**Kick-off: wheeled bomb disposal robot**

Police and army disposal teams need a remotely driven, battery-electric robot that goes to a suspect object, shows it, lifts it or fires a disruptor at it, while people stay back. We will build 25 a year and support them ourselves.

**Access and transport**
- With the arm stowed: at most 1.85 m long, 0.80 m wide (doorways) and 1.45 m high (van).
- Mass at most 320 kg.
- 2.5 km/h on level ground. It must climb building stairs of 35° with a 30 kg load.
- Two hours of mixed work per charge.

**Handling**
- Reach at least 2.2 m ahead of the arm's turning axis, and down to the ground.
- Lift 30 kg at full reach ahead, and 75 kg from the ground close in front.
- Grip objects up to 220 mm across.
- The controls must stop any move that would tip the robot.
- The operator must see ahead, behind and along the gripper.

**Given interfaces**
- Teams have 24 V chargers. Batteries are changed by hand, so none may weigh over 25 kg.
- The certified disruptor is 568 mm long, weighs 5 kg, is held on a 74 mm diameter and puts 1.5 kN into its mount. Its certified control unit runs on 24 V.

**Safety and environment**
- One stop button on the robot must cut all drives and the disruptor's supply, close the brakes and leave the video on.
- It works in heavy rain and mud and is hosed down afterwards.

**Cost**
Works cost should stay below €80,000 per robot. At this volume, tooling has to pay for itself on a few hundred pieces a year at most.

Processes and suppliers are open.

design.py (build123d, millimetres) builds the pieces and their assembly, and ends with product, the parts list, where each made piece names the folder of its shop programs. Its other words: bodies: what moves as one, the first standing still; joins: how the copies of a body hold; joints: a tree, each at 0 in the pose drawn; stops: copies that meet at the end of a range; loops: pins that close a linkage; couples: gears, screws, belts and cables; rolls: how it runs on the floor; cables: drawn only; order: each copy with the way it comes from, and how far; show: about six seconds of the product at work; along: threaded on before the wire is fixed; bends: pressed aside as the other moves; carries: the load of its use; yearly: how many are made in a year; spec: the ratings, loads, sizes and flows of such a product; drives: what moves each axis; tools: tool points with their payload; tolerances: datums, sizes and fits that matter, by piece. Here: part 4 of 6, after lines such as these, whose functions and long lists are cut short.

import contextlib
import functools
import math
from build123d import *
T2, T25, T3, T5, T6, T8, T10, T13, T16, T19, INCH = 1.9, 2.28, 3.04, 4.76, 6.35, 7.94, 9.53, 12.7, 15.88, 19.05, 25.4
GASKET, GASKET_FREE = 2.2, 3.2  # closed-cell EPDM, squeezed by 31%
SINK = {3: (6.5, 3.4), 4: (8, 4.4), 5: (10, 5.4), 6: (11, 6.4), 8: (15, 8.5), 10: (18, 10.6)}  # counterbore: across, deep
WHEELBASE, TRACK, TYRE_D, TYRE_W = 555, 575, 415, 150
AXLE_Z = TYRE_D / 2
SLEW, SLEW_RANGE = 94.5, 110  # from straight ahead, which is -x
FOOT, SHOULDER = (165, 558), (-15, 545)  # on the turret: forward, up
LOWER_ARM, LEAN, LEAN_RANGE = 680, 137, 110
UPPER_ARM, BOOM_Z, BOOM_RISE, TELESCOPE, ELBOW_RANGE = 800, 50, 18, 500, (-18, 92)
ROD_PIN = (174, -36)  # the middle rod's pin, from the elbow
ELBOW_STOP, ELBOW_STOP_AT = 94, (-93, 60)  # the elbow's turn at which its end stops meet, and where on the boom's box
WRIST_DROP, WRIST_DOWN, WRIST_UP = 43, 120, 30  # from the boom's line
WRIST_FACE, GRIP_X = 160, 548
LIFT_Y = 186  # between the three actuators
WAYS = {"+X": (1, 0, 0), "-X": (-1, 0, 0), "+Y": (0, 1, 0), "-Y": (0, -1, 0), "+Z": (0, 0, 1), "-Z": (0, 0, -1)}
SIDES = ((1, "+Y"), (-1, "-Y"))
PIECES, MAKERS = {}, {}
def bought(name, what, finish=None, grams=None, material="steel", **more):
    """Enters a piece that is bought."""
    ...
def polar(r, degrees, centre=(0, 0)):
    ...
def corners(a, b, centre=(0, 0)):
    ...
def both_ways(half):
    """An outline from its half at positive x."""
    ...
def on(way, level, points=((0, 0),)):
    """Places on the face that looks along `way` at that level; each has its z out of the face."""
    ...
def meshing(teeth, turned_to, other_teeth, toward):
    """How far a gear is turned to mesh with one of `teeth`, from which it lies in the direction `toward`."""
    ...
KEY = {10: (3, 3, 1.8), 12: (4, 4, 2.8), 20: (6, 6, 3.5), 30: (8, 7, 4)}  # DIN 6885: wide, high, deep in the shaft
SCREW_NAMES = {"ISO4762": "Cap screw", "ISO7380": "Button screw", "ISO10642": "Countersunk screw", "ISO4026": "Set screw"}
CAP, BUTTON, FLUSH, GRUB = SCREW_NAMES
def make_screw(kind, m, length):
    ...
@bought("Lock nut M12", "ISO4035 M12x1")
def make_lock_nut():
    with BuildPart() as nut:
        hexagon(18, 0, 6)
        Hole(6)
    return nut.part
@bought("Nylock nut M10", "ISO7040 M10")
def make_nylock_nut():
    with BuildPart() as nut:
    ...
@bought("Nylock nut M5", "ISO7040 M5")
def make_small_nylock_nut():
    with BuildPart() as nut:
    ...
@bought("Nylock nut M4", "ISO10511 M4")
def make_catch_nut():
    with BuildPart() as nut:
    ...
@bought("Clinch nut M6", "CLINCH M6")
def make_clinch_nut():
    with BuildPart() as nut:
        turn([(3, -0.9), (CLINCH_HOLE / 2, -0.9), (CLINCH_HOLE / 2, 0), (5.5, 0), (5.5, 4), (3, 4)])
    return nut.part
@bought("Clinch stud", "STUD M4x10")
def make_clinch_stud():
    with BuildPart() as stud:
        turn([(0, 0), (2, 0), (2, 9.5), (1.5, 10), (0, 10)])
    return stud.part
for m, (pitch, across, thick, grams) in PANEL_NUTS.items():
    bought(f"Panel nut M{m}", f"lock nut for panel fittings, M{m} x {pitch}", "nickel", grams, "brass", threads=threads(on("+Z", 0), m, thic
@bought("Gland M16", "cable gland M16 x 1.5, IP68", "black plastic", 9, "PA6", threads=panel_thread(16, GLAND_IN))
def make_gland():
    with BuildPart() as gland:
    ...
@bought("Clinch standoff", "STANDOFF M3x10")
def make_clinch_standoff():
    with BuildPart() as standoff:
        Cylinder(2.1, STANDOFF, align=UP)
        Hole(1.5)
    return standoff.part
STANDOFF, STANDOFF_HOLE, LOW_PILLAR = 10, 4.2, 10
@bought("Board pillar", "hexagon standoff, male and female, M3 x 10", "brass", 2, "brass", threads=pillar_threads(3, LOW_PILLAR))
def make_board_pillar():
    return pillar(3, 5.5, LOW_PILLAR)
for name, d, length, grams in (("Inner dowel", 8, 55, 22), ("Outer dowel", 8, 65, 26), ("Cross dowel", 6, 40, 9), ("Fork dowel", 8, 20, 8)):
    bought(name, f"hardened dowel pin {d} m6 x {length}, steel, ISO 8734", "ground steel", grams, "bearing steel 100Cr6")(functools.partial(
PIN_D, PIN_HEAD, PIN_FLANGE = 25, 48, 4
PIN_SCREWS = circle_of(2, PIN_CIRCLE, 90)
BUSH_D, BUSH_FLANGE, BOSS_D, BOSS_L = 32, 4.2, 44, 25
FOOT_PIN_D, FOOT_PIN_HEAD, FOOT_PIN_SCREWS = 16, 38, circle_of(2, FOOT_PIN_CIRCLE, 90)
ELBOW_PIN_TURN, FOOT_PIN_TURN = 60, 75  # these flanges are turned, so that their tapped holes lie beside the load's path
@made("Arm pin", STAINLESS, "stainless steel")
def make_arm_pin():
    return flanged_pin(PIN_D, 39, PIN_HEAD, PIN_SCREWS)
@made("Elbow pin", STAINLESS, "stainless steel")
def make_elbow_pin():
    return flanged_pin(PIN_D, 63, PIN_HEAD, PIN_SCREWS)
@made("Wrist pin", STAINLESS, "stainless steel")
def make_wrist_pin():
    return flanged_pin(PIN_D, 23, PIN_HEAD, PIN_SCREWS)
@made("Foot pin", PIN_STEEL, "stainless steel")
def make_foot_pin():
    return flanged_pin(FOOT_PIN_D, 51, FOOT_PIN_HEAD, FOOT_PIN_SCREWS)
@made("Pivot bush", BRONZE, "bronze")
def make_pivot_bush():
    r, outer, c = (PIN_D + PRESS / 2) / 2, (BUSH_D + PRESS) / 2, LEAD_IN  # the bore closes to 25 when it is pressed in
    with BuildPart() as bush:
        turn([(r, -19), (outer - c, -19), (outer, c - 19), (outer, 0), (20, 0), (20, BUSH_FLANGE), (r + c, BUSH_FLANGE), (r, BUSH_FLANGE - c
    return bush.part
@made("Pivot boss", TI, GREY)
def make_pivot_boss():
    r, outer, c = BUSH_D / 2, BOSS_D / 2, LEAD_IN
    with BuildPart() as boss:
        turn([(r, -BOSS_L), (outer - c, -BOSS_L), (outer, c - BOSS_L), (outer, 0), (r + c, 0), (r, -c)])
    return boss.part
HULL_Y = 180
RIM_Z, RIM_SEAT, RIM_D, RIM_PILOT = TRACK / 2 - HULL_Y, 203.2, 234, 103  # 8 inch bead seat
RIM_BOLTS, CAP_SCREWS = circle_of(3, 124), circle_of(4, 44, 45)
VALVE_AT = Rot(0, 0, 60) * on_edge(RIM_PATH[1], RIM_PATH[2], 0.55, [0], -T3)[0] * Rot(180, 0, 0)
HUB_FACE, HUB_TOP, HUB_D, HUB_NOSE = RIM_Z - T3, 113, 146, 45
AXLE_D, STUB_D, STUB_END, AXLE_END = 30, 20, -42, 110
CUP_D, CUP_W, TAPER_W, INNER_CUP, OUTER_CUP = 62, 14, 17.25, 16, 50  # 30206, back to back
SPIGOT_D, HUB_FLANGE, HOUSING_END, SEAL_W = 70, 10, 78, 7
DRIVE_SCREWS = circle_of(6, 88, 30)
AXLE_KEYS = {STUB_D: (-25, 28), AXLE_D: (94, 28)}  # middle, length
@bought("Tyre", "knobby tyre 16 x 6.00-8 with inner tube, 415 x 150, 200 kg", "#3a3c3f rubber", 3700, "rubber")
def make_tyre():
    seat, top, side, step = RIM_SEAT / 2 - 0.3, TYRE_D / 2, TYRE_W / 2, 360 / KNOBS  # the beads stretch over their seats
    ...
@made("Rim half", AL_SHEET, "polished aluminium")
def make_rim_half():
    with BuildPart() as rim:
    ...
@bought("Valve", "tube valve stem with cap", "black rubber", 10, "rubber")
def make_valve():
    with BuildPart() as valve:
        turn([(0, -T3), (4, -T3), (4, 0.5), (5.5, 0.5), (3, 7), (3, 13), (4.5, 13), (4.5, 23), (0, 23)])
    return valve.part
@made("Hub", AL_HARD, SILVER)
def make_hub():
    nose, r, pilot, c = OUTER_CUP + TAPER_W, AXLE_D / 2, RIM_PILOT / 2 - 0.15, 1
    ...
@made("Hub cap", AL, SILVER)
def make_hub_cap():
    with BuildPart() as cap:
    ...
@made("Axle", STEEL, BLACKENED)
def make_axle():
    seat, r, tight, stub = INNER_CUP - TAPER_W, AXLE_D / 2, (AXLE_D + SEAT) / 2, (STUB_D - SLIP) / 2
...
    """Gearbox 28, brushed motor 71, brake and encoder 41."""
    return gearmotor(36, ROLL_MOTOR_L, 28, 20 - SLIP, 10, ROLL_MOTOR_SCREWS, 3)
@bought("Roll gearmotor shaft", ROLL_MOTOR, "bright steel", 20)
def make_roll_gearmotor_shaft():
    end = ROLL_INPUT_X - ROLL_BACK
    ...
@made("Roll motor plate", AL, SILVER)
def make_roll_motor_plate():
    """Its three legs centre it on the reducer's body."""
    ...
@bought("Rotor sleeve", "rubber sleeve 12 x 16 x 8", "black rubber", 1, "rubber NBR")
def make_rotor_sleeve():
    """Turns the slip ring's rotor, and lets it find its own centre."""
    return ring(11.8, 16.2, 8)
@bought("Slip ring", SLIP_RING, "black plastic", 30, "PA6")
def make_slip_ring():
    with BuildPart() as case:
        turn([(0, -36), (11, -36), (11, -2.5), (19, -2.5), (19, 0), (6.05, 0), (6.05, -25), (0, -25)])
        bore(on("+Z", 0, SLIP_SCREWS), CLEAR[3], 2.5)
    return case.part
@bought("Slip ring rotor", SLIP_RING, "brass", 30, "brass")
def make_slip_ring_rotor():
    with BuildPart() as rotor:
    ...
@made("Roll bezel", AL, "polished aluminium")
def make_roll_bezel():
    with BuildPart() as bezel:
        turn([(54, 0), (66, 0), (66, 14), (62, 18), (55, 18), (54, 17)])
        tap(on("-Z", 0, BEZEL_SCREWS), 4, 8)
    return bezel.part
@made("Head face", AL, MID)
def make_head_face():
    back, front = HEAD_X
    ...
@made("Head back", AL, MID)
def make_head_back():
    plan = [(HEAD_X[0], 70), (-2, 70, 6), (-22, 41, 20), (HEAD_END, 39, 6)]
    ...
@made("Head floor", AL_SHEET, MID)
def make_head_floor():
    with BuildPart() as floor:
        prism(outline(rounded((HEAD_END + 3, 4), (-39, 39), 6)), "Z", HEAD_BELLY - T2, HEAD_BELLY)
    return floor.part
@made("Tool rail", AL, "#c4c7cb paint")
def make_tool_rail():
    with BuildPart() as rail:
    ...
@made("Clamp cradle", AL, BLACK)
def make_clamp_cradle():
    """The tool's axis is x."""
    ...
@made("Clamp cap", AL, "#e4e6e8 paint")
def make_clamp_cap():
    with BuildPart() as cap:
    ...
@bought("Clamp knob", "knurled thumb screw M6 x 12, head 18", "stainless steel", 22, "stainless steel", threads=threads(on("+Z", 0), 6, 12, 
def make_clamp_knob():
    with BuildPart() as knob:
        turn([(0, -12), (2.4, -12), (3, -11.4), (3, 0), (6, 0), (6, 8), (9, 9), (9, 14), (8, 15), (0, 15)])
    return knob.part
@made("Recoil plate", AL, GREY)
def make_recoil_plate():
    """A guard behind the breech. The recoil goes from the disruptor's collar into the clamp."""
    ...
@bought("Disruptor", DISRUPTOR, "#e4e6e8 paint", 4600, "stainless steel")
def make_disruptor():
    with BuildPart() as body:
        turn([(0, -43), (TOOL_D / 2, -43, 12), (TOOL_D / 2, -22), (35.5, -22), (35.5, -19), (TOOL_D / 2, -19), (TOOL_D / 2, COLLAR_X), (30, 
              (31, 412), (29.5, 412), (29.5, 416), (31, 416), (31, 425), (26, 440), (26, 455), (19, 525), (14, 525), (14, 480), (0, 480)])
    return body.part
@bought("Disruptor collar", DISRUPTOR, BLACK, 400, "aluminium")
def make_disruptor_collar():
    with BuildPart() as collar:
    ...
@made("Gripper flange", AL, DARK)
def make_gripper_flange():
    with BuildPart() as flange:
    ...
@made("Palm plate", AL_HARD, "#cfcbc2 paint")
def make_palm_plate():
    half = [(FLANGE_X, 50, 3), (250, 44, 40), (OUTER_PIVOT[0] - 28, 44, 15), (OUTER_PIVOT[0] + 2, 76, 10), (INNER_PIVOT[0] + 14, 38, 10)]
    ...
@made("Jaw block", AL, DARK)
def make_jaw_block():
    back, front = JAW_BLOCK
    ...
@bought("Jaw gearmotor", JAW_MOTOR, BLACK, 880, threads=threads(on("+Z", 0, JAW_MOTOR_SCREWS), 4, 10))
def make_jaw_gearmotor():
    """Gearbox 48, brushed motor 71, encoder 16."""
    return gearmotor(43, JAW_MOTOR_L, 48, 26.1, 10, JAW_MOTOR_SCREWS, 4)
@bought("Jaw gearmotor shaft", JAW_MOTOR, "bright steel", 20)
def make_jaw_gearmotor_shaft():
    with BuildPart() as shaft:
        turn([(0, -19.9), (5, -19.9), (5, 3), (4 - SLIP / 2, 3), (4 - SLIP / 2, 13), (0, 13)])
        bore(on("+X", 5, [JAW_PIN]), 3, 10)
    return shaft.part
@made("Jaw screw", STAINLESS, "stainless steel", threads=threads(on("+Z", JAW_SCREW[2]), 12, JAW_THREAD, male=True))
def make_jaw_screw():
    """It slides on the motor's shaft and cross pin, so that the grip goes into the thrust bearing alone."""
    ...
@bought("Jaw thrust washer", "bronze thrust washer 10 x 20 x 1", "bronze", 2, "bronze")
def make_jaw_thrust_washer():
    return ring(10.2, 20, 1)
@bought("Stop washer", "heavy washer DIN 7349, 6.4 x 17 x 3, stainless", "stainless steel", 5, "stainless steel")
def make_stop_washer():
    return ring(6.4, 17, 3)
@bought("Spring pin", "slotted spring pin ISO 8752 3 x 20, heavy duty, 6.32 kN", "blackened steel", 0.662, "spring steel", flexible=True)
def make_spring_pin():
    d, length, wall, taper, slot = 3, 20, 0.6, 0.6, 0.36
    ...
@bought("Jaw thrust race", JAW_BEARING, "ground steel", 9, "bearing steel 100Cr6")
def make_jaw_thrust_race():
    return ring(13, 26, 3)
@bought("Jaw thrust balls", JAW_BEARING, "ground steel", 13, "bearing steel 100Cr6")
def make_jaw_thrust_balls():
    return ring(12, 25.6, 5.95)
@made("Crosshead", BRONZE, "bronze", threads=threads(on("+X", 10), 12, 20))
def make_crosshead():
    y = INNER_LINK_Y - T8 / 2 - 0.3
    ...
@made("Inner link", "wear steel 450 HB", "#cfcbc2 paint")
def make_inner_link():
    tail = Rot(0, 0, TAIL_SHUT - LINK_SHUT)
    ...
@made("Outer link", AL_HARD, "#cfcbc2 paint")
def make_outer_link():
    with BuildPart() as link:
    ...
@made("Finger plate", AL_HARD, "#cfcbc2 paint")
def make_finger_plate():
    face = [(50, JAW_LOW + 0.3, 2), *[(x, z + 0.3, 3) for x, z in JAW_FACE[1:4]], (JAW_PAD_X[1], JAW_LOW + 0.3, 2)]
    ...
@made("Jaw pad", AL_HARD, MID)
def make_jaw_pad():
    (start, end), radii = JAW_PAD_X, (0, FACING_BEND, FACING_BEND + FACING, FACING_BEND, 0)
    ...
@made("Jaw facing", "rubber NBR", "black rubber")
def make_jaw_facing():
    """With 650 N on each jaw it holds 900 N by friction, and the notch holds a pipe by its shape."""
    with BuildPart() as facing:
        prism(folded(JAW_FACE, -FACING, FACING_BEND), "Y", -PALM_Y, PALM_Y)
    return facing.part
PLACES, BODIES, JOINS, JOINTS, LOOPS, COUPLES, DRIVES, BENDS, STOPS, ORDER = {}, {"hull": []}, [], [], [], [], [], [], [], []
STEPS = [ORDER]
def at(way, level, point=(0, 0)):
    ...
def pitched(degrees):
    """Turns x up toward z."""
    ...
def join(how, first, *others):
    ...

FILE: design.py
def copies(name):
    return [place * MAKERS[name]() for place in PLACES[name]]


class Site:
    """A link's frame, and the body that its pieces belong to."""

    def __init__(self, frame, body):
        self.frame, self.body = frame, body

    def moved(self, by=Location(), body=None):
        return Site(self.frame * by, body or self.body)

    def point(self, *p):
        return [round(v, 4) for v in (self.frame * Pos(*p)).position]

    def vector(self, way):
        return [round(v, 6) for v in (self.frame * Pos(*WAYS.get(way, way))).position - self.frame.position]

    def add(self, name, place=Location(), body=None):
        PLACES.setdefault(name, []).append(self.frame * place)
        copy = f"{name}-{len(PLACES[name])}"
        BODIES.setdefault(body or self.body, []).append(copy)
        return copy

    def step(self, names, way, travel):
        """way: where they come from, or a list of moves from their place outward."""
        how = {"path": [self.vector(move) for move in way]} if isinstance(way, list) else {"from": self.vector(way), "travel": travel} if way else {}
        STEPS[-1].append({"put": list(names), **how})
        return names

    def put(self, name, place=Location(), way=None, travel=100, body=None):
        return self.step([self.add(name, place, body)], way, travel)[0]

    def unit(self, parts, way, travel):
        """The parts of one bought unit, each (name, place, body), in one step."""
        return self.step([self.add(*part) for part in parts], way, travel)

    def each(self, name, spots, travel, way="+Z", then=None):
        """A copy at each spot, coming from the spot's own `way`; then: a move that leads on from there."""
        ways = {}
        for spot in spots:
            ways.setdefault(tuple(round(v, 5) + 0 for v in Site(spot, "").vector(way)), []).append(self.add(name, spot))
        return [copy for direction, names in ways.items() for copy in self.step(names, [tuple(travel * v for v in direction), then] if then else direction, travel)]

    def screws(self, kind, m, length, spots, sunk=0, then=None):
        name = f"{SCREW_NAMES[kind]} M{m}x{length}"
        if name not in PIECES:
            bought(name, f"{kind} M{m}x{length}", "stainless steel")(functools.partial(make_screw, kind, m, length))
        return self.each(name, [spot * Pos(0, 0, -sunk) for spot in spots], length + 2, then=then)

    def sunk_screws(self, m, length, spots):
        return self.screws(CAP, m, length, spots, SINK[m][1])

    def panel(self, name, m, spots, wall, travel=15, then=None):
        """Fittings through a thin wall, and their nuts."""
        self.each(name, spots, travel)
        self.each(f"Panel nut M{m}", [spot * Pos(0, 0, -wall) for spot in spots], travel, "-Z", then)

    @contextlib.contextmanager
    def group(self, name, way=None, travel=100):
        """What is built aside, and then put in as one."""
        STEPS.append([])
        yield
        steps = STEPS.pop()
        ORDER.append({"group": name, "steps": steps})
        self.step(["@" + name], way, travel)

    def joint(self, name, moves, where, axis, limits=None, kind="hinge", **more):
        JOINTS.append({"name": name, "type": kind, "on": self.body, "moves": moves, "at": self.point(*where), "axis": self.vector(axis), **({"range": list(limits)} if limits else {}), **more})

    def loop(self, first, second, where, axis="+Y", **more):
        LOOPS.append({"between": [first, second], "at": self.point(*where), "axis": self.vector(axis), **more})

    def pin(self, name, spot, screws=PIN_SCREWS, length=10, travel=70, then=None):
        """A flanged pin and the screws of its flange."""
        pin, = self.each(name, [spot], travel, then=then)
        self.screws(BUTTON, 5, length, [spot * head for head in on("+Z", PIN_FLANGE, screws)], then=then)
        return pin

    def board(self, name, level, way="+Z"):
        board = self.put(name, Pos(0, 0, level), way, 320)
        self.screws(BUTTON, 3, 6, on("+Z", level + BOARD_T, BOARD_HOLES))
        return board

    def board_on_pillars(self, name, cold_plate=None):
        self.each("Board pillar", on("+Z", 0, BOARD_HOLES), 10)
        if cold_plate:
            join("glue", self.put("Heat sink", Pos(*SINK_AT), "+Z", 30), cold_plate, self.put("Gap pad", Pos(*SINK_AT, SINK_BAR[2]), "+Z", 30))
        self.board(name, LOW_PILLAR)

    def module(self, name, length):
        self.put(name, way="+Z", travel=140)
        self.screws(BUTTON, 3, length, on("+Z", 2.5, VIDEO_SCREWS))


def couple(follows, drive, ratio, between, **more):
    COUPLES.append({"follows": follows, "drive": drive, "ratio": ratio, "between": list(between), **more})


def drive(joint, by, rated, peak, speed, **more):
    # Telescope, jaws, pan and tilt have a self-locking screw or worm in place of a brake
    DRIVES.append({"joint": joint, "by": list(by), "rated": rated, "peak": peak, "speed": speed, "brake": True, **more})


HULL = Site(Location(), "hull")
ENDS = {FRONT: HULL.moved(Rot(0, 0, 180)), REAR: HULL}
END_NAMES = {FRONT: "Front", REAR: "Rear"}
TURRET = Site(Rot(0, 0, 180 + SLEW), "turret")
LOWER = TURRET.moved(Pos(SHOULDER[0], 0, SHOULDER[1]) * pitched(LEAN), "lower arm")
ELBOW = polar(LOWER_ARM, LEAN, SHOULDER)
UPPER = TURRET.moved(Pos(ELBOW[0], 0, ELBOW[1]) * pitched(BOOM_RISE), "upper arm")
SLIDER = UPPER.moved(body="telescope")
FORK = SLIDER.moved(Pos(UPPER_ARM, 0, BOOM_Z))
HAND = FORK.moved(pitched(-WRIST_DROP), "wrist")
GRIPPER = HAND.moved(body="gripper")
ROD_TIP = polar(math.hypot(*ROD_PIN), BOOM_RISE + math.degrees(math.atan2(ROD_PIN[1], ROD_PIN[0])), ELBOW)
WHEEL_TURNS = {"front": 180, "middle": -35, "rear": -130}
AXLES, ROLLING = [], []


def aim(start, end, y):
    """The frame from one pin toward another, and the distance between them."""
    run = end[0] - start[0], end[1] - start[1]
    return Pos(start[0], y, start[1]) * pitched(math.degrees(math.atan2(run[1], run[0]))), math.hypot(*run)


def fit_wheel_drive(section, axle, x, s, way):
    side = section.moved(at("+Y" if s > 0 else "-Y", s * HULL_Y, (x, AXLE_Z)))
    name = f"{axle} {'right' if side.point(0, 0, 0)[1] > 0 else 'left'} wheel"
    wheel, face = side.moved(Rot(0, 0, WHEEL_TURNS[axle]), name), Pos(0, 0, -T5)
    motor = section.step([side.add("Wheel gearmotor", face), wheel.add("Wheel gearmotor output", face)], way, 320)
    with side.group(name + " axle", "+Z", 60):
        housing = side.put("Hub housing")
        inner, outer = Pos(0, 0, INNER_CUP) * Rot(180, 0, 0), Pos(0, 0, OUTER_CUP)
        cups = side.put("Hub bearing cup", inner, "-Z", 40), side.put("Hub bearing cup", outer, "+Z", 40)
        with side.group(name + " shaft", "-Z", 140):
            shaft = wheel.put("Axle")
            cone = wheel.put("Hub bearing cone", inner, "+Z", 120)
            key = wheel.put("Drive key", Pos(STUB_D / 2 - KEY[STUB_D][2], 0, AXLE_KEYS[STUB_D][0]), "+X", 20)
        wheel.put("Bearing spacer", Pos(0, 0, INNER_CUP - TAPER_W + 16), "+Z", 110)
        wheel.put("Hub bearing cone", outer, "+Z", 70)
        seal = side.put("Hub seal", Pos(0, 0, HOUSING_END - SEAL_W), "+Z", 50)
        hub_key = wheel.put("Hub key", Pos(AXLE_D / 2 - KEY[AXLE_D][2], 0, AXLE_KEYS[AXLE_D][0]), "+X", 40)
    side.screws(CAP, 8, 30, on("+Z", HUB_FLANGE, DRIVE_SCREWS))
    wheel.put("Hub", way="+Z", travel=50)
    wheel.put("Hub cap", Pos(0, 0, HUB_TOP), "+Z", 20)
    wheel.screws(FLUSH, 4, 16, on("+Z", HUB_TOP + 10, CAP_SCREWS))
    wheel.screws(FLUSH, 10, 30, on("+Z", HUB_TOP + 10))
    join("press", housing, *cups, seal)
    join("press", shaft, cone)
    side.joint(name, name, (0, 0, RIM_Z), "+Z" if "left" in name else "-Z")
    drive(name, motor, 80, 100, 246)
    AXLES.append(wheel)


def fit_wheel(wheel):
    middle = wheel.moved(Pos(0, 0, RIM_Z))
    with wheel.group(wheel.body, "+Z", 120):
        tyre = middle.put("Tyre")
        rims = middle.put("Rim half", Rot(180, 0, 0), "-Z", 80), middle.put("Rim half", way="+Z", travel=80)
        valve = middle.moved(VALVE_AT).put("Valve", way="+Z", travel=12)
    middle.screws(CAP, 10, 20, on("+Z", T3, RIM_BOLTS))
    join("weld", *rims)  # the rim is welded first, and the tyre levered on
    join("press", rims[1], valve)  # the stem is part of the inner tube, whose pressure holds it
    join("press", tyre, *rims)
    ROLLING.append([wheel.body, tyre])


def fit_hull():
    floor, wall, across = HULL.put("Hull floor"), HULL.moved(WALL_BOARD), []
    contactor_feet = [(CONTACTOR_AT[0] + y, CONTACTOR_AT[1]) for y, _ in CONTACTOR_SCREWS]
    join("press", floor, *HULL.each("Clinch nut M6", on("+Z", FLOOR_Z + T3, HATCH_SCREWS), 20))
    for end, bay in ENDS.items():  # TIG under argon, as all welds
        word = END_NAMES[end]
        parting = bay.put(f"{word} wall", way="+Z", travel=40)
        if end == FRONT:
            join("press", parting, *wall.each("Clinch standoff", on("+Z", -T3, BOARD_HOLES), 20, "-Z"))
        else:
            join("press", parting, *HULL.each("Clinch nut M6", on("+X", HULL_X, contactor_feet), 20))
        stops = bay.each("Battery stop", [Pos(BATTERY_X + s * (BATTERY[0] / 2 + 0.3 + T5 / 2), 0, BATTERY_LOW) for s in (-1, 1)], 40)
        nose, cowl, sill = bay.put(f"{word} nose", way="+X"), bay.put("Cowl", way="+Z"), bay.put(f"{word} sill", way="+Z")
        if end == REAR:
            join("press", nose, *bay.each("Clinch nut M6", on("-X", NOSE[1][0] - T3, BALLAST_SCREWS), 20))
        join("weld", floor, parting, nose, *stops)
        join("weld", cowl, sill)
        join("weld", nose, *bay.each("Nose rib", [Pos(0, s * RIB_Y, 0) for s, _ in SIDES], 100, "+X"))
        across += [parting, nose, cowl, sill, *stops]
    for s, way in SIDES:
        side = HULL.put("Hull side", Pos(0, s * (HULL_Y - T5 / 2), 0), way)
        lugs = HULL.each("Strap lug", [Pos(x, 0, STRAP_Z) * Rot(0, 0, 90 - 90 * s) for x in (-STRAP_X, STRAP_X)], 80)
        join("weld", side, floor, *across, *lugs, HULL.put("Mudguard", Rot(0, 0, 90 - 90 * s), way))
    for bay in ENDS.values():
        bay.put("Slot grommet", way="+X", travel=20)
    wall.board("Controller", STANDOFF - T3, [(0, 0, 20), (0, 140, 0)])
    HULL.put("Contactor", at("-X", HULL_X - T3, CONTACTOR_AT), [(-20, 0, 0), (0, 0, 240)])
    HULL.screws(BUTTON, 6, 16, on("-X", HULL_X - T3 - CONTACTOR_FOOT, contactor_feet))
    HULL.panel("Charging socket", 22, on("+Z", NOSE[-1][1], [CHARGE_AT]), T3, 22, (-120, 0, 0))
    for s, _ in SIDES:
        fit_wheel_drive(HULL, "middle", 0, s, "+Z")
    for end, bay in ENDS.items():
        for s, _ in SIDES:
            fit_wheel_drive(bay, END_NAMES[end].lower(), WHEELBASE, s, [(0, 0, 22), (-150, 0, 0), (0, -40 * s, 0), (0, 0, 240)])
    return floor


def fit_hatch():
    with HULL.group("belly hatch", "-Z", 80):
        hatch = HULL.put("Belly hatch")
        join("glue", hatch, HULL.put("Hatch gasket", way="+Z", travel=20))
        HULL.each("Drain valve", on("-Z", HATCH_Z, HULL_DRAINS), 10)
        *drivers, power = [HULL.moved(place * Pos(0, 0, FLOOR_Z)) for place in HULL_BOARDS]
        for site in drivers:
            site.board_on_pillars("Motor driver", hatch)
        power.board_on_pillars("Power board")
    HULL.screws(BUTTON, 6, 16, on("-Z", HATCH_Z, HATCH_SCREWS))


def fit_battery(end, floor):
    section = ENDS[end]
    bay = section.moved(Pos(BATTERY_X, 0, BATTERY_LOW))
    for s, _ in SIDES:
        join("glue", floor, bay.put("Battery cradle", Rot(0, 0, 90 - 90 * s), [(0, -40 * s, 0), (0, 0, 260)]))
    battery = bay.put("Battery", way="+Z", travel=260)
    join("clamp", battery, *[bay.put(name, Pos(*post, SHELF[1]), "+Z") for name, post in zip(("Fused clamp", "Isolator clamp"), BATTERY_POSTS)])
    strap = section.moved(Pos(STRAP_X, 0, STRAP_Z))
    with strap.group(END_NAMES[end] + " strap", "+Z"):
        join("glue", strap.put("Battery strap"), strap.put("Strap pad", way="-Z", travel=20))
    strap.screws(BUTTON, 6, 12, on("+Z", T5, [(0, -STRAP_Y), (0, STRAP_Y)]))


def fit_camera_ends(camera, length, name):
    front = camera.moved(at("+X", length / 2))
    with front.group(name + " bezel", "+Z", 50):
        bezel = front.put("Camera bezel")
        join("glue", bezel, front.put("Camera module", Pos(0, 0, BEZEL), "+Z", 60), *front.each("Lamp", on("+Z", BEZEL, both_ways([(LAMP_Y, 0)])), 20))
    camera.put("Camera back", at("-X", -length / 2), "-X", 20)
    for s, way in SIDES:
        camera.screws(BUTTON, 4, 10, on(way, s * CAM_W / 2, both_ways([(length / 2 - PLUG_IN / 2, 0)])))


def drive_camera(end):
    """The bracket's pivot lies off its middle, so that it serves both lids."""
    forward = 1 if end == REAR else -1
    foot = ENDS[end].moved(lid_frame(end) * Pos(BRACKET_X, 0, GASKET + T25))
    return foot, foot.moved(Pos(forward * BRACKET_PIVOT[0], 0, BRACKET_PIVOT[1]) * (pitched(end[1]) * Rot(180, 0, 0) if end == REAR else pitched(-5.5)))


def fit_lid(end):
    section, word = ENDS[end], END_NAMES[end]
    lid_site, top = section.moved(lid_frame(end)), GASKET + T25
    foot, camera = drive_camera(end)
    walls, skirt = [lid_site.moved(Pos(LATCH_X[end], s * HULL_Y, 0) * Rot(0, 0, 90 - 90 * s)) for s in (1, -1)], LID_Y + T25 - HULL_Y
    with lid_site.group(f"{word} lid", "+Z", 50):
        cover = lid_site.put(f"{word} lid")
        for wall in walls:
            join("press", cover, *wall.each("Clinch stud", on("+Y", LID_Y - HULL_Y, CATCH_SCREWS), 12, "-Z"))
            wall.put("Latch catch", Pos(0, skirt, 0), "+Y", 30)
            wall.each("Nylock nut M4", on("+Y", skirt + 2, CATCH_SCREWS), 10)
        join("glue", cover, lid_site.put("Lid gasket", way="-Z", travel=40))
        foot.put("Camera bracket", Rot(0, 0, 0 if end == REAR else 180), "+Z")
        foot.screws(BUTTON, 5, 16, on("+Z", T3, BRACKET_SCREWS))
        foot.each("Nylock nut M5", on("-Z", -T25, BRACKET_SCREWS), 12)
        for name, place in (("Gland M16", LID_GLAND[end]), ("Lid vent", LID_VENT[end])):
            lid_site.panel(name, 16, [Pos(*place, top)], T25)
        with foot.group(f"{word} camera", "+Z", 70):
            case = camera.put("Drive camera tube")
            join("press", case, *camera.each("Clinch nut M6", [at(way, s * (CAM_WALL - CAM_W / 2)) for s, way in SIDES], 10, then=(100, 0, 0)))
            join("glue", case, *camera.each("Camera plate", [at("-Z", -CAM_H / 2) if end == REAR else at("+Z", CAM_H / 2)], 20))
            socket = camera.moved(at("+Y", CAM_W / 2, (PLUG_X, 0)))
            socket.put("Flange socket", way="+Z", travel=15)
            socket.screws(BUTTON, 3, 6, on("+Z", 2, PLUG_SCREWS))
            fit_camera_ends(camera, CAM_LONG, word)
        for s, way in SIDES:
            camera.screws(BUTTON, 6, 10, on(way, s * (CAM_W / 2 + T3)))
        lid_site.each("Handle", [Pos(HANDLE_X, s * HANDLE_Y, top) for s in (1, -1)], 60)
        lid_site.screws(BUTTON, 6, 12, on("-Z", GASKET, corners(HANDLE_SPAN / 2, HANDLE_Y, (HANDLE_X, 0))))
        if end == REAR:
            stop = lid_site.moved(Pos(*STOP_AT, top))
            stop.put("Lead grommet", way="+Z", travel=20)
            with stop.group("stop button", "+Z"):
                stop.put("Stop shroud")
                stop.panel("Stop button", 22, [Pos(0, 0, SHROUD_H)], 4, 60)
            stop.screws(BUTTON, 4, 8, on("-Z", -T25, STOP_SCREWS))
    for wall in walls:
        wall.put("Latch", way="+Y", travel=30)
        wall.screws(CAP, 5, 8, on("+Y", 14, LATCH_SCREWS), 11)


def fit_deck():
    inner = TURRET.moved(Pos(0, 0, RING_Z))
    mount = HULL.moved(SLEW_MOUNT * Pos(0, 0, DECK_LOW))
    mesh = Rot(0, 0, meshing(SLEW_TEETH, 180 + SLEW, PINION_TEETH, PINION_WAY) - PINION_WAY)
    with HULL.group("deck", "+Z", 260):
        join("press", HULL.put("Deck"), *mount.each("Fork dowel", on("-Z", 11, ADAPTER_DOWELS), 30))
        for (s, _), place in zip(SIDES, SLEW_BLOCKS):
            stop = HULL.moved(place)
            pad = Rot(0, 0, -s * SLEW_BLOCK_ANGLE) * Pos(SLEW_STOP_R, s * (DOG_L + SLEW_BUFFER[1]) / 2, 0)
            join("glue", stop.put("Slew stop block", way="+Z", travel=30), stop.put("Slew buffer", pad, "+Z", 30))
            stop.screws(CAP, 6, 30, on("+Z", SLEW_BUFFER[2], SLEW_BLOCK_SCREWS))
        HULL.step([HULL.add("Slewing ring outer", Pos(0, 0, RING_Z)), inner.add("Slewing ring inner")], "+Z", 50)
        HULL.sunk_screws(10, 40, on("+Z", RING_Z + RING_H, RING_SCREWS))
        wheel = inner.put("Slew gear", way="-Z", travel=40)
        inner.sunk_screws(10, 20, on("-Z", SLEW_LOW - RING_Z, RING_BOLTS[::2]))
        HULL.put("Gear guard", way="-Z", travel=40)
        HULL.screws(BUTTON, 4, 8, on("-Z", DECK_LOW - T2, GEAR_GUARD_SCREWS))
        with mount.group("slew drive", "-Z", 40):
            mount.put("Slew adapter")
            motor = mount.unit([("Slew gearmotor", Pos(0, 0, -T19)), ("Slew gearmotor shaft", Pos(0, 0, -T19) * mesh, "slew pinion")], "-Z", 60)
            mount.sunk_screws(6, 25, on("+Z", 0, SLEW_MOTOR_SCREWS))
            pinion = mount.put("Slew pinion", Pos(0, 0, SLEW_LOW - DECK_LOW) * mesh, "+Z", 45, "slew pinion")
        mount.screws(CAP, 8, 30, on("-Z", -T19, ADAPTER_SCREWS))
    for s, way in SIDES:
        HULL.screws(BUTTON, 8, 20, on(way, s * HULL_Y, DECK_SCREWS))
    join("glue", motor[1], pinion)  # retaining compound; the key carries the torque
    HULL.joint("turret", "turret", (0, 0, RING_Z + RING_H / 2), "+Z", (-SLEW_RANGE - SLEW, SLEW_RANGE - SLEW))
    mount.joint("slew pinion", "slew pinion", (0, 0, -T19), "+Z")
    couple("slew pinion", "turret", -SLEW_TEETH / PINION_TEETH, (pinion, wheel))
    drive("turret", motor, 300, 450, 12)


def fit_turret():
    TURRET.put("Ring spacer", Pos(0, 0, RING_Z + RING_H), "+Z")
    with TURRET.group("turret", "+Z", 60):
        plate = TURRET.put("Turret plate")
        dog = TURRET.put("Slew dog", Pos(SLEW_STOP_R, 0, PLATE_LOW), "-Z", 40)
        skirt = TURRET.put("Turret skirt", Pos(0, 0, PLATE_Z - TABLE_RIM) * Rot(0, 0, 180), "-Z")
        web = TURRET.put("Turret web", Pos(0, 0, PLATE_Z), "+Z")
        knees = TURRET.each("Web knee", [Pos(0, s * KNEE_Y, 0) for s in (1, -1)], 100)
        join("weld", web, *knees, *TURRET.each("Foot lug", [Pos(FOOT[0], k * LIFT_Y + s * LUG_Y, FOOT[1]) for k in (-1, 0, 1) for s in (-1, 1)], 100))
        pads = TURRET.each("Shoulder pad", [Pos(SHOULDER[0], s * (PAD_Y + SHOULDER_SEAT + 2) / 2, PLATE_Z) for s in (1, -1)], 100)
        lugs = TURRET.each("Shoulder lug", [Pos(SHOULDER[0], s * (SHOULDER_SEAT - T19 / 2), SHOULDER[1]) for s in (1, -1)], 100)
        sides = TURRET.each("Turret side", [Pos(0, s * (TURRET_BOX_Y - T6 / 2), 0) for s in (1, -1)], 150)
        join("weld", plate, dog, skirt, web, *knees, *pads, *sides)
        for (s, way), pad, lug, fitting in zip(SIDES, pads, lugs, ("Main switch", "Tether socket")):
            join("weld", pad, lug)  # lugs and pivot bosses are welded on a mandrel, which keeps their bores in line
            join("press", lug, TURRET.put("Pivot bush", at(way, s * SHOULDER_SEAT, SHOULDER), way, 30))
            TURRET.panel(fitting, 22, on("+X", WEB_X[1], [(s * WEB_FITTING[0], WEB_FITTING[1])]), WEB_WALL, 30)
    TURRET.screws(CAP, 10, 35, on("+Z", PLATE_Z, RING_BOLTS))
    TURRET.moved(TURRET_BOARD * Pos(0, 0, PLATE_Z)).board_on_pillars("Motor driver", plate)
    TURRET.moved(VIDEO_AT).module("Video encoder", 8)
    join("glue", plate, *TURRET.each("Turret sill", [Pos(x + math.copysign(T2 / 2, x), 0, PLATE_Z) for x, _ in (TURRET_BOX[0], TURRET_BOX[-1])], 140))
    with TURRET.group("turret cover", "+Z", 140):
        TURRET.put("Turret cover")
        TURRET.panel("Connector", 16, FOOT_GLANDS[::2], T2, then=(0, 0, -60))  # each lift actuator unplugs here
        TURRET.panel("Gland M16", 16, FOOT_GLANDS[1::2] + ARM_GLANDS, T2, then=(0, 0, -60))
    TURRET.screws(BUTTON, 4, 8, TURRET_COVER_SPOTS)


SADDLE = LOWER.moved(at("-Y", -LIFT_Y - CHEEK_Y - T6 / 2, (LOWER_ARM + LEAD_CLAMP[0], LEAD_CLAMP[1])))


def fit_lower_arm():
    with LOWER.group("lower arm", (math.sin(math.radians(LEAN)), 0, math.cos(math.radians(LEAN))), 120):
        cross = LOWER.moved(Pos(BRACE_X, 0, CHAIN_Z))
        brace = cross.put("Arm brace")
        for (s, way), name in zip(SIDES, ("Left beam", "Right beam")):
            beam = LOWER.put(name, Pos(0, s * LIFT_Y, 0), way)
            cheeks = [LOWER.put(piece, Pos(x, s * LIFT_Y + t * CHEEK_Y, 0), side, 40) for piece, x in (("Shoulder cheek", 0), ("Elbow cheek", LOWER_ARM)) for t, side in SIDES]
            join("weld", beam, brace, *cheeks)
            met = pitched(BOOM_RISE - LEAN + ELBOW_STOP) * Pos(ELBOW_STOP_AT[0], 0, ELBOW_STOP_AT[1])
            dog = LOWER.put("Elbow dog", Pos(LOWER_ARM, s * (LIFT_Y - CHEEK_Y - (T6 + T13) / 2), 0) * met, SIDES[s > 0][1], 30)
            join("weld", cheeks[2 + (s > 0)], dog)  # the inner elbow cheek
        for s, name, chain in ((1, "Short cable chain", SHORT_CHAIN), (-1, "Long cable chain", LONG_CHAIN)):
            face = s * LIFT_Y - BEAM[0] / 2
            LOWER.put(name, Pos(0, face, 0), "-Y", 40)
            LOWER.screws(BUTTON, 4, 6, on("-Y", face - 2.5, chain_screws(chain)), then=(0, 0, 100))
        cross.each("Brace sleeve", on("+Z", -BRACE[1] / 2, BRACE_BOLTS), 40)
        cross.each("Nylock nut M10", on("+Z", BRACE[1] / 2, BRACE_BOLTS), 30)
        cross.screws(CAP, 10, 40, on("-Z", -BRACE[1] / 2, BRACE_BOLTS))
        SADDLE.put("Lead clamp", way="+Z", travel=30)
        SADDLE.screws(CAP, 4, 10, on("+Z", 14, LEAD_CLAMP_SCREWS), 9)
    for s, way in SIDES:
        LOWER.pin("Arm pin", at(way, s * (LIFT_Y + CHEEK_Y + T6 / 2)))
    TURRET.joint("shoulder", "lower arm", (SHOULDER[0], 0, SHOULDER[1]), "+Y", (0, LEAN_RANGE), after={"elbow": 44})


def lift_site(name):
    k = {"left": 1, "middle": 0, "right": -1}[name]
    frame, length = aim(FOOT, ELBOW if k else ROD_TIP, k * LIFT_Y)
    return TURRET.moved(frame, f"{name} actuator"), length, k


def fit_geared_shaft(site, wheel, hub):
    """A gear and its lock nut on a stub that points to -z."""
    copy = site.put(wheel, way="-Z", travel=40)
    site.put("Lock nut M12", at("-Z", -hub - GEAR_FACE), "-Z", 12)
    return copy


def fit_actuator(name):
    case, length, k = lift_site(name)
    half, wide, gearmotor_name = (BARREL, "", "Lift gearmotor") if k else (WIDE_BARREL, "Wide ", "Elbow gearmotor")
    ram = case.moved(Pos(length - LIFT_SHUT, 0, 0), f"{name} rod")
    screw = case.moved(at("+X", THRUST_X), f"{name} screw")
    rotor = case.moved(at("+X", THRUST_X, (0, MOTOR_Z)) * Rot(0, 0, meshing(LIFT_TEETH, 0, LIFT_TEETH, 90)), f"{name} rotor")
    with case.group(case.body, "-Z", 160):
        housing = case.put("Bearing block")
        screw.put("Thrust shim", Pos(0, 0, -SHIM), "+Z", 30, case.body)
        races = screw.unit([("Thrust pair outer", Location(), case.body), ("Thrust pair inner",)], "+Z", 30)
        case.screws(BUTTON, 4, 6, on("-Z", -34, [(PORT_X, y) for y in PORT_PLUGS]))
        join("glue", case.put("Bearing retainer", way="+X"), case.put("Buffer ring", at("+X", BARREL_X), "+X", 20))
        parts = case.step([screw.add("Ball screw"), ram.add("Ball nut", at("+X", NUT_X))], "+X", 60)
        wheel = fit_geared_shaft(screw, "Drive gear", GEAR_HUB)
        motor = case.step([case.add(gearmotor_name, at("-X", THRUST_X + 6, (0, MOTOR_Z))), rotor.add(gearmotor_name + " shaft")], "+X", 60)
        case.sunk_screws(5, 16, on("-X", BLOCK_X, [(y, MOTOR_Z + z) for y, z in LIFT_MOTOR_SCREWS]))
        pinion = fit_geared_shaft(rotor, "Drive gear", GEAR_HUB)
        join("glue", parts[1], ram.put("Piston magnet", at("+X", NUT_X + NUT_L - 4), "+X", 360))  # trips the end switches
        ram.put("Piston", at("+X", NUT_X + NUT_L), "+X", 340)
        ram.put("Rod", at("+X", NUT_X + NUT_L + NOSE_L), "+X", 340)
        case.put((wide + "barrel").capitalize(), way="+X", travel=720)
        foot = case.put("Actuator foot", way="-X", travel=40)
        case.screws(CAP, 6, 70, on("-X", CASE_X, TIE_SCREWS))
        join("press", foot, case.put("Foot bush", at("+Y", -EYE_W / 2), "+Y", 60))
        cap = case.put((wide + "barrel cap").capitalize(), way="+X", travel=360)
        case.screws(CAP, 6, 40, on("+X", TIP_X, TIE_SCREWS))
        join("press", cap, case.put("Rod guide", at("+X", TIP_X - 26), "+X", 360))
        ram.put("Rod eye", Pos(LIFT_SHUT, 0, 0), "+X", 30)
        s, way = SIDES[k >= 0]
        case.each("End switch", on(way, s * half, SWITCHES), 20)
        case.sunk_screws(4, 10, on(way, s * (half + 8), SWITCHES))
        if not k:
            case.put("Barrel guard", way="-Z", travel=40)
            case.screws(BUTTON, 4, 8, on("-Z", -half - T2, GUARD_SCREWS))
    join("press", housing, races[0])
    s, way = SIDES[k <= 0]
    TURRET.pin("Foot pin", at(way, k * LIFT_Y + s * (LUG_Y + T6 / 2), FOOT) * Rot(0, 0, -s * FOOT_PIN_TURN), FOOT_PIN_SCREWS, travel=53, then=None if k else (70, 0, 0))
    case.moved(body="turret").joint(f"{name} swing", case.body, (0, 0, 0), "+Y", (-15, 135))
    case.joint(f"{name} stroke", ram.body, (0, 0, 0), "+X", (LIFT_SHUT - length, LIFT_SHUT + LIFT_STROKE - length), "slide")
    case.joint(screw.body, screw.body, (THRUST_X + THRUST[2] / 2, 0, 0), "+X")
    case.joint(rotor.body, rotor.body, (THRUST_X + 16, 0, MOTOR_Z), "+X")
    case.loop(ram.body, "lower arm" if k else "upper arm", (length, 0, 0))
    couple(screw.body, f"{name} stroke", -360 / LIFT_LEAD, parts, unit=True)
    couple(rotor.body, screw.body, -1, (pinion, wheel))
    return motor


def fit_telescope():
    screw = UPPER.moved(at("+X", REAR_WALL + T6, (0, BOOM_Z)), "lead screw")
    rotor = UPPER.moved(at("+X", REAR_WALL + T6 - 6, (REACH_MOTOR_Y, BOOM_Z)) * Rot(0, 0, meshing(SCREW_TEETH, 0, LIFT_TEETH, 0)), "telescope rotor")
    nut_face = SLIDER.moved(at("+X", NUT_FACE, (0, BOOM_Z)))
    with UPPER.group("inner tube", "+X", 760):
        tube = SLIDER.put("Inner tube")
        join("weld", tube, nut_face.put("Nut plate", way="-Z"), SLIDER.put("Fork flange", at("+X", INNER_X[1], (0, BOOM_Z)), "+X"))
        seats = [face * Pos(REAR_PAD_X, 0, INNER / 2) for face in PAD_FACES]
        SLIDER.each("Slide pad", seats, 20)
        SLIDER.screws(FLUSH, 4, 10, [seat * spot for seat in seats for spot in on("+Z", PAD[2] - 1, PAD_FLUSH)])
        join("glue", tube, SLIDER.put("Stroke magnet", Pos(*MAGNET_AT, BOOM_Z + INNER / 2), "+Z", 20))
        with screw.group("lead screw", "-Z", 620):
            parts = UPPER.step([screw.add("Lead screw"), nut_face.add("Lead nut")], None, 0)
            buffer = screw.put("Lead buffer", Pos(0, 0, LEAD_L - LEAD_BUFFER[1]), "+Z", 20)
            join("glue", buffer, screw.put("Lead stop", Pos(0, 0, LEAD_L), "+Z", 20))
            screw.screws(CAP, 8, 16, on("+Z", LEAD_L + LEAD_BUFFER[1]))
        nut_face.screws(CAP, 5, 16, on("-Z", -8, NUT_SCREWS))
        fixed = screw.moved(body="upper arm")
        with fixed.group("screw housing", "-Z", 70):
            housing = fixed.put("Screw housing")
            join("press", housing, fixed.put("Screw seal", Pos(0, 0, HOUSING_L - SCREW_SEAL[2]), "+Z", 20))
            fixed.put("Thrust shim", Pos(0, 0, THRUST[2] - NIP), "-Z", 30)
            join("press", housing, screw.unit([("Thrust pair outer", Location(), fixed.body), ("Thrust pair inner",)], "-Z", 30)[0])
    UPPER.screws(BUTTON, 5, 16, on("-X", REAR_WALL, [(y, BOOM_Z + z) for y, z in HOUSING_SCREWS]))
    for face in PAD_FACES:
        seat = UPPER.moved(face * Pos(FRONT_PAD_X, 0, INNER / 2 + 0.05))
        seat.put("Front pad", way="+X", travel=70)
        seat.screws(GRUB, 8, 16, on("+Z", FRONT_PAD - PAD_SEAT + 16, PAD_SETS))
    UPPER.put("Tube wiper", way="+X", travel=30)
    UPPER.put("Wiper cap", way="+X", travel=40)
    UPPER.screws(BUTTON, 4, 25, on("+X", WIPER_FACE, WIPER_SCREWS))
    inner, outer = on("+Z", BOOM_Z + OUTER / 2, TUBE_SWITCHES)
    UPPER.each("End switch", [inner * Rot(0, 0, 180), outer], 20)
    UPPER.sunk_screws(4, 8, on("+Z", BOOM_Z + OUTER / 2 + 8, TUBE_SWITCHES))
    motor = UPPER.step([UPPER.add("Telescope gearmotor", at("-X", REAR_WALL + T6, (REACH_MOTOR_Y, BOOM_Z))), rotor.add("Telescope gearmotor shaft")], [(35, 0, 0), (0, 0, 100)], 0)
    UPPER.screws(BUTTON, 5, 16, on("-X", REAR_WALL, [(REACH_MOTOR_Y + y, BOOM_Z + z) for y, z in LIFT_MOTOR_SCREWS]))
    wheel, pinion = fit_geared_shaft(screw, "Screw gear", SCREW_HUB), fit_geared_shaft(rotor, "Drive gear", GEAR_HUB)
    UPPER.joint("telescope", "telescope", (FRONT_PAD_X, 0, BOOM_Z), "+X", (0, TELESCOPE_STOP), "slide")
    STOPS.append({"joint": "telescope", "at": TELESCOPE_STOP, "between": [parts[1], buffer]})
    fixed.joint(screw.body, screw.body, (0, 0, THRUST[2] / 2), "+Z")
    rotor.moved(body="upper arm").joint(rotor.body, rotor.body, (0, 0, 16), "+Z")
    couple(screw.body, "telescope", -360 / SCREW_LEAD, parts, unit=True)
    couple(rotor.body, screw.body, -SCREW_TEETH / LIFT_TEETH, (pinion, wheel))
    drive("telescope", motor, 1500, 2500, 40)

TRAY_GLANDS = on("-Z", TRAY_Z, [(x, s * TRAY_Y + y) for s in (1, -1) for x, y in TRAY_GLANDS_AT[s]])
FRONT_GLANDS, TOP_GLANDS = on("+X", ELBOW_X[1] - LIP, FRONT_PORTS), on("+Z", COVER_Z, COVER_GLANDS)
PAN, CLIP = UPPER.moved(Pos(PAN_X, 0, COVER_Z)), UPPER.moved(at("+X", ELBOW_X[1] - LIP, FRONT_CLIP))
RADIO, TOOL_UNIT = [UPPER.moved(Pos(x, -TRAY_Y, TRAY_Z + T3) * Rot(0, 0, 90)) for x in (RADIO_X, TOOL_UNIT_X)]
LAMP_SITE = UPPER.moved(at("-Z", BOOM_Z - OUTER / 2 - T8, (WORK_LAMP_X, 0)))
YOKE = PAN.moved(Pos(0, 0, HORN_TOP), "camera yoke")
TOP_CAMERA = YOKE.moved(Pos(0, 0, TILT_Z), "top camera")


def fit_socket(socket, end):
    """A connector, with the boot of its cable or with a cap."""
    join("glue" if end == "Plug boot" else "press", socket.put("Connector", way="+Z", travel=10), socket.put(end, way="+Z", travel=10))


def fit_top_camera():
    pan = PAN.unit([("Servo",), ("Servo output", Location(), YOKE.body)], "+Z", 60)
    PAN.screws(BUTTON, 4, 10, on("-Z", -T2, SERVO_SCREWS))
    YOKE.put("Camera yoke", way="+Z")
    YOKE.screws(BUTTON, 4, 8, on("+Z", T3, HORN_SCREWS))
    side = at("-Y", YOKE_Y + SERVO_H, (0, TILT_Z))
    tilt = YOKE.unit([("Servo", side), ("Servo output", side, TOP_CAMERA.body)], "+Y", 30)
    YOKE.screws(BUTTON, 4, 10, on("-Y", YOKE_Y - T3, [(x, TILT_Z + z) for x, z in SERVO_SCREWS]))
    TOP_CAMERA.put("Top camera tube", way="-Y", travel=120)
    TOP_CAMERA.screws(BUTTON, 4, 8, on("-Y", CAM_W / 2 - CAM_WALL, HORN_SCREWS), then=(80, 0, 0))
    TOP_CAMERA.panel("Gland M16", 16, on("-Y", -CAM_W / 2), CAM_WALL, then=(80, 0, 0))
    fit_camera_ends(TOP_CAMERA, CAM_SHORT, "Top")
    PAN.joint("camera pan", YOKE.body, (0, 0, SERVO_H - 6), "+Z", (-170, 170))
    YOKE.joint("camera tilt", TOP_CAMERA.body, (0, YOKE_Y + 6, TILT_Z), "-Y", (-60, 60))
    drive("camera pan", pan, 5, 8, 40)
    drive("camera tilt", tilt, 5, 8, 40)


def fit_upper_arm():
    with UPPER.group("upper arm", "+Z", 200):
        tube = UPPER.put("Outer tube")
        walls = UPPER.put("Rear bulkhead", way="-X"), UPPER.put("Front bulkhead", way="+X", travel=360)
        plate = UPPER.put("Lug plate", Pos(ROD_PIN[0], 0, LUG_SEAT), "-Z")
        join("weld", tube, *walls, plate, UPPER.put("Mouth collar", way="+X", travel=60))
        join("weld", plate, *UPPER.each("Rod lug", [Pos(ROD_PIN[0], s * CHEEK_Y, ROD_PIN[1]) for s in (1, -1)], 80, "-Z"))
        trays = [UPPER.put(name, Pos(0, s * TRAY_Y, 0), "+Z", 120) for name, s in (("Driver tray", 1), ("Radio tray", -1))]
        floor, gear_floor = UPPER.put("Box floor", way="-Z"), UPPER.put("Gear floor", way="-X")
        join("weld", floor, *walls)
        join("weld", walls[0], gear_floor)
        join("weld", tube, LAMP_SITE.put("Lamp foot", Pos(0, 0, -T8), "+Z", 40))
        bosses = []
        for (s, way), name, shelf in zip(SIDES, ("Left box cheek", "Right box cheek"), trays):
            side = UPPER.put(name, way=way)
            bosses.append(UPPER.put("Pivot boss", at(way, s * ELBOW_BOSS_Y), way, 40))
            gussets = UPPER.each("Boss gusset", [at(way, s * ELBOW_Y) * Rot(0, 0, a) * Pos(BOSS_D / 2, 0, 0) for a in BOSS_GUSSETS], 30)
            join("weld", bosses[-1], *gussets)
            gussets.append(UPPER.put("Nose gusset", Pos(TOE[0] - LIP, 0, 0) * Rot(0, 0, 90 - 90 * s), "+X", 30))
            gussets.append(UPPER.put("Elbow stop", Pos(ELBOW_STOP_AT[0], s * (ELBOW_Y + T16 / 2), ELBOW_STOP_AT[1]), way, 30))
            if s < 0:
                gussets += UPPER.each("Link gusset", [at(way, -ELBOW_Y, (x, LINK_Z[0] - 0.5)) * Rot(0, 0, -90) for x in (LINK_X[0] + 8, LINK_X[1] - 8)], 40)
            join("weld", side, *walls, floor, gear_floor, shelf, bosses[-1], *gussets)
        join("glue", tube, *trays)  # sealant
        for (s, way), boss in zip(SIDES, bosses):
            join("press", boss, UPPER.put("Pivot bush", at(way, s * ELBOW_BOSS_Y), way, 30))
        for (s, _), spot in zip(SIDES, TRAY_GLANDS):
            UPPER.each("Gland M16", [spot], 30, then=(0, -38 * s, 0))
        UPPER.each("Panel nut M16", [spot * Pos(0, 0, -T3) for spot in TRAY_GLANDS], 100, "-Z")
        UPPER.each("Gland M16", FRONT_GLANDS, 12)
        fit_telescope()
        join("glue", trays[0], UPPER.put("Junction block", COIL_BLOCK, "+Z", 120))
        UPPER.moved(ELBOW_BOARD).board_on_pillars("Motor driver")
        RADIO.module("Radio", 6)
        TOOL_UNIT.module("Tool control unit", 6)
        UPPER.put("Side hatch", way="-Y", travel=20)
        UPPER.screws(BUTTON, 4, 6, on("-Y", -ELBOW_Y - T2, SIDE_HATCH_SCREWS))
        UPPER.put("Link box", way="-Y", travel=40)
        UPPER.sunk_screws(4, 30, on("-Y", -ELBOW_Y - LINK_DEEP, LINK_SCREWS))
        LAMP_SITE.put("Work lamp", way="+Z", travel=40)
        LAMP_SITE.screws(CAP, 4, 16, on("+Z", 10, WORK_LAMP_SCREWS), then=(0, 0, 20))
        for socket, end in zip([*map(UPPER.moved, link_ports()), LAMP_SITE.moved(*WORK_LAMP_PORT)], ("Plug boot", "Socket cap", "Plug boot")):
            fit_socket(socket, end)
        UPPER.put("Front hatch", way="+X", travel=20)
        UPPER.screws(BUTTON, 4, 8, on("+X", ELBOW_X[1] - LIP + T2, FRONT_HATCH_SCREWS))
        CLIP.put("Cable clip", way="+Z", travel=20)
        CLIP.screws(BUTTON, 4, 8, on("+Z", 1.5, [(0, -11)]))
        with UPPER.group("elbow cover", "+Z", 200):
            join("glue", UPPER.put("Elbow cover"), UPPER.put("Elbow gasket", way="-Z", travel=200))
            fit_top_camera()
            UPPER.panel("Aerial", 8, [Pos(*AERIAL_AT, COVER_Z)], T2)
            UPPER.panel("Gland M16", 16, TOP_GLANDS, T2)
            UPPER.panel("Arming key", 22, [Pos(*ARMING_AT, COVER_Z)], T2, 25)
        UPPER.screws(BUTTON, 4, 8, on("+Z", COVER_Z, ELBOW_COVER_SCREWS))
    for s, way in SIDES:
        LOWER.pin("Elbow pin", at(way, s * (LIFT_Y + CHEEK_Y + T6 / 2), (LOWER_ARM, 0)) * Rot(0, 0, -s * ELBOW_PIN_TURN))
    UPPER.pin("Arm pin", at("+Y", CHEEK_Y + T6 / 2, ROD_PIN) * Rot(0, 0, 90), travel=41, then=(0, 0, -70))
    # The middle actuator stands on the turret, so its stroke ties the elbow to the shoulder: up to 44 with the shoulder fully back, from 44 with it fully forward
    LOWER.joint("elbow", "upper arm", (LOWER_ARM, 0, 0), "-Y", ELBOW_RANGE, after={"shoulder": 46})


def fit_roll_drive():
    seat, axis = at("+X", WRIST_FACE), at("+X", ROLL_INPUT_X)
    mesh = Rot(0, 0, meshing(ROLL_TEETH, 0, ROLL_PINION_TEETH, ROLL_MOTOR_WAY))
    plate = HAND.put("Wrist plate")
    join("glue", plate, *HAND.each("Plate seal", [Rot(0, 0, 0), Rot(180, 0, 0)], 20))
    reducer = HAND.unit([("Roll reducer", seat), ("Roll reducer output", seat, "gripper"), ("Roll reducer input", seat, "roll input")], "+X", 50)
    HAND.screws(CAP, 4, 16, on("+X", WRIST_FACE + 8, ROLL_FLANGE_SCREWS))
    HAND.put("Roll bezel", seat, "+X", 40)
    HAND.screws(CAP, 4, 16, on("-X", WRIST_X, BEZEL_SCREWS))
    wheel = HAND.put("Roll gear", axis, "-X", 20, "roll input")
    HAND.moved(body="roll input").screws(CAP, 3, 14, on("-X", ROLL_INPUT_X - 8, ROLL_IN_SCREWS))
    with HAND.group("roll motor", "-X", 40):
        HAND.put("Roll motor plate")
        face = at("+X", ROLL_BACK, ROLL_MOTOR_AT)
        motor = HAND.unit([("Roll gearmotor", face), ("Roll gearmotor shaft", face * mesh, "roll rotor")], "-X", 40)
        HAND.screws(BUTTON, 3, 8, on("+X", ROLL_PLATE_X, [(ROLL_MOTOR_AT[0] + y, ROLL_MOTOR_AT[1] + z) for y, z in ROLL_MOTOR_SCREWS]))
        shaft_end = HAND.moved(at("+X", ROLL_INPUT_X, ROLL_MOTOR_AT) * mesh, "roll rotor")
        pinion = shaft_end.put("Roll pinion", way="+Z", travel=20)
        shaft_end.screws(GRUB, 4, 6, on("+X", 9.5, [ROLL_SET_SCREW]))
    HAND.screws(CAP, 4, 50, on("-X", ROLL_BACK, ROLL_LEG_SCREWS))
    rotor = HAND.unit([("Slip ring", at("+X", ROLL_BACK)), ("Slip ring rotor", at("+X", ROLL_BACK), "gripper")], "-X", 100)[1]
    HAND.screws(CAP, 3, 6, on("-X", ROLL_BACK - 2.5, SLIP_SCREWS))
    HAND.joint("wrist roll", "gripper", (WRIST_FACE + 10, 0, 0), "+X")
    HAND.joint("roll input", "roll input", (WRIST_FACE - 12, 0, 0), "+X")
    HAND.joint("roll rotor", "roll rotor", (ROLL_BACK - 10, *ROLL_MOTOR_AT), "+X")
    couple("roll input", "wrist roll", -100, (reducer[2], reducer[1]), unit=True)
    couple("roll rotor", "roll input", -ROLL_TEETH / ROLL_PINION_TEETH, (pinion, wheel))
    drive("wrist roll", motor, 40, 82, 60)
    return rotor


def fit_head():
    cover = HAND.put("Terminal cover")
    board = HAND.moved(WRIST_BOARD)
    join("press", cover, *board.each("Clinch standoff", on("+Z", -T2, BOARD_HOLES), 20, "-Z"))
    join("glue", cover, *HAND.each("Post guard", panel_spots([0]), 20))
    HAND.panel("Breather", 8, on("+Z", HEAD_LOW, [BREATHER_AT]), T2)
    for name, ys in (("Black post", POSTS[::3]), ("Red post", POSTS[1:3]), ("Armed lamp", [0])):
        HAND.panel(name, 8, panel_spots(ys), T2)
    HAND.panel("Gland M16", 16, WRIST_GLANDS, T2)
    with HAND.group("head", "+Z", 30):
        face = HAND.put("Head face")
        join("glue", face, HAND.put("Camera module", at("+X", HEAD_X[1], (0, HEAD_LENS)), "+X", 60), *HAND.each("Lamp", on("+X", HEAD_X[1], HEAD_LAMPS), 20))
        back = HAND.put("Head back", way="-X", travel=20)
        HAND.sunk_screws(4, 50, on("+X", HEAD_X[1], HEAD_SCREWS))
        HAND.put("Gland M16", at("-X", HEAD_END, HEAD_GLAND), "-X", 12)
        join("glue", back, HAND.put("Head floor", way="-Z", travel=40))
    HAND.screws(BUTTON, 5, 10, on("-Z", WRIST[2][1], HEAD_FEET))
    board.board("Motor driver", STANDOFF - T2)


def fit_wrist():
    axis = HAND.moved(at("+Y", 0))
    rotor, seat = axis.moved(body="pitch rotor"), Pos(0, 0, PITCH_SEAT)
    back = FORK.put("Fork back", way="+X")
    join("press", back, *FORK.each("Fork dowel", on("+Y", FORK_Y - 11, FORK_DOWELS), 30))
    FORK.sunk_screws(8, 16, on("+X", FORK_BACK + T16, FORK_SCREWS))
    with HAND.group("wrist", "+X", 300):
        drive_cheek = HAND.put("Drive cheek")
        HAND.put("Side guard", way="+Y", travel=20)
        HAND.screws(BUTTON, 4, 12, on("+Y", WRIST_Y + T6, SIDE_GUARD_SCREWS))
        join("glue", drive_cheek, HAND.put("Cheek seal", Pos(0, DRIVE_CHEEK_Y + REBATE / 2, 0), "-Y", 20))
        HAND.panel("Red post", 8, on("+Y", WRIST_Y, [SIDE_POST]), 5, 30)
        reducer = axis.step([axis.add("Pitch reducer", seat), FORK.add("Pitch reducer output", at("+Y", PITCH_SEAT)), rotor.add("Pitch reducer input", seat)], "+Z", 80)
        axis.screws(CAP, 5, 16, on("+Z", PITCH_SEAT + 11, PITCH_FLANGE_SCREWS))
        rotor.put("Pitch coupling", Pos(0, 0, PITCH_INPUT_Y), "-Z", 20)
        rotor.screws(CAP, 4, 10, on("-Z", PITCH_INPUT_Y - 5, PITCH_IN_SCREWS))
        with axis.group("pitch motor", "-Z", 40):
            axis.put("Pitch motor cup")
            motor = axis.unit([("Pitch gearmotor", Pos(0, 0, PITCH_MOTOR_Y)), ("Pitch gearmotor shaft", Pos(0, 0, PITCH_MOTOR_Y), rotor.body)], "-Z", 40)
            axis.screws(BUTTON, 4, 12, on("+Z", PITCH_MOTOR_Y + 5, PITCH_MOTOR_SCREWS))
        axis.screws(CAP, 5, 16, on("-Z", PITCH_BODY_Y - 6, PITCH_REAR_SCREWS))
        tie = HAND.put("Wrist tie", way="-Y", travel=40)
        HAND.screws(CAP, 4, 25, on("+Y", DRIVE_CHEEK_Y + TIE_GRIP, [TIE_END]))
        with HAND.group("pivot cheek", "-Y", 40):
            part = HAND.put("Pivot cheek")
            join("press", part, HAND.put("Wrist bush", at("+Y", -WRIST_Y), "-Y", 20), *HAND.each("Fork dowel", on("-Y", 11 - WRIST_Y, RAIL_DOWELS), 30))
            join("glue", part, HAND.put("Junction block", POST_BLOCK, "+Y", 30), HAND.put("Cheek seal", Pos(0, PIVOT_CHEEK_Y - REBATE / 2, 0), "+Y", 20))
        HAND.screws(CAP, 4, 25, on("-Y", PIVOT_CHEEK_Y - TIE_GRIP, [TIE_END]))
        join("glue", tie, HAND.put("Seam seal", way="-X", travel=20))
        with HAND.group("roll drive", "+X", 200):
            slip_rotor = fit_roll_drive()
        HAND.screws(FLUSH, 8, 20, on("+X", WRIST_FACE, FACE_SCREWS))
        HAND.put("Wrist belly", way=(-1, 0, -1), travel=120)
        HAND.screws(BUTTON, 4, 8, cover_seats("low", [-78, 78], T2))
        HAND.screws(BUTTON, 4, 10, BELLY_END_SCREWS)
        with HAND.group("terminal cover", "+Z", 100):
            fit_head()
        HAND.screws(BUTTON, 4, 8, cover_seats("top", [-78, 78], T2))
        HAND.screws(BUTTON, 4, 16, panel_spots([-GUARD_SCREW_Y, GUARD_SCREW_Y], T2 + T6))
    for (s, way), name, ear_name in zip(SIDES, ("Drive fork plate", "Pivot fork plate"), ("Left ear", "Right ear")):
        out = s * (FORK_Y + T10)
        FORK.put(name, Pos(0, s * (FORK_Y + T10 / 2), 0), way, 60)
        FORK.screws(BUTTON, 8, 25, on(way, out, FORK_EDGE_SCREWS))
        ear_site = FORK.moved(Pos(0, out, 0))
        with ear_site.group(ear_name.lower(), way, 40):
            join("glue", ear_site.put(ear_name), ear_site.put("Junction block", Pos(0, s * (EAR_W - 12), 0), (0, -s, 0), 30))
        ear_site.sunk_screws(5, 30, on(way, s * EAR_W, EAR_SCREWS))
        fit_socket(ear_site.moved(*ear_socket(s * 12)), "Plug boot" if s > 0 else "Socket cap")
        ear_site.each("Gland M16", ear_glands(s), 12)
    FORK.screws(BUTTON, 6, 20, on("+Y", FORK_Y + T10, PITCH_OUT_SCREWS))
    FORK.pin("Wrist pin", at("-Y", -FORK_Y - T10), length=12)
    sight = FORK.moved(Pos(0, FORK_Y + T10 + EAR_W, 0))
    housing = sight.put("Side sight", way="+Y", travel=40)
    sight.screws(BUTTON, 5, 12, on("+Y", SIGHT_SEAT, SIGHT_SCREWS))
    _, lamp = [sight.put(name, spot, "+X", 20) for name, spot in zip(("Sight camera", "Lamp"), on("+X", SIGHT_X[1], SIGHT_EYES))]
    join("glue", housing, lamp)
    sight.put("Sight knob", at("-Z", SIGHT_EYES[0][1] - (LAMP_D / 2 - 0.03) - SIGHT_KNOB_L, SIGHT_KNOB), "-Z", 20)
    sight.put("Sight hood", way="+Y", travel=80)
    sight.screws(BUTTON, 3, 8, on("+Z", SIGHT_Z[2] + T2, HOOD_SCREWS))
    FORK.joint("wrist pitch", "wrist", (0, PITCH_SEAT + 12, 0), "-Y", (WRIST_DROP - WRIST_DOWN, WRIST_DROP + WRIST_UP))
    HAND.joint("pitch rotor", "pitch rotor", (0, PITCH_SEAT - 16, 0), "-Y")
    couple("pitch rotor", "wrist pitch", 160, (reducer[2], reducer[1]), unit=True)
    drive("wrist pitch", motor, 210, 372, 15)
    return slip_rotor
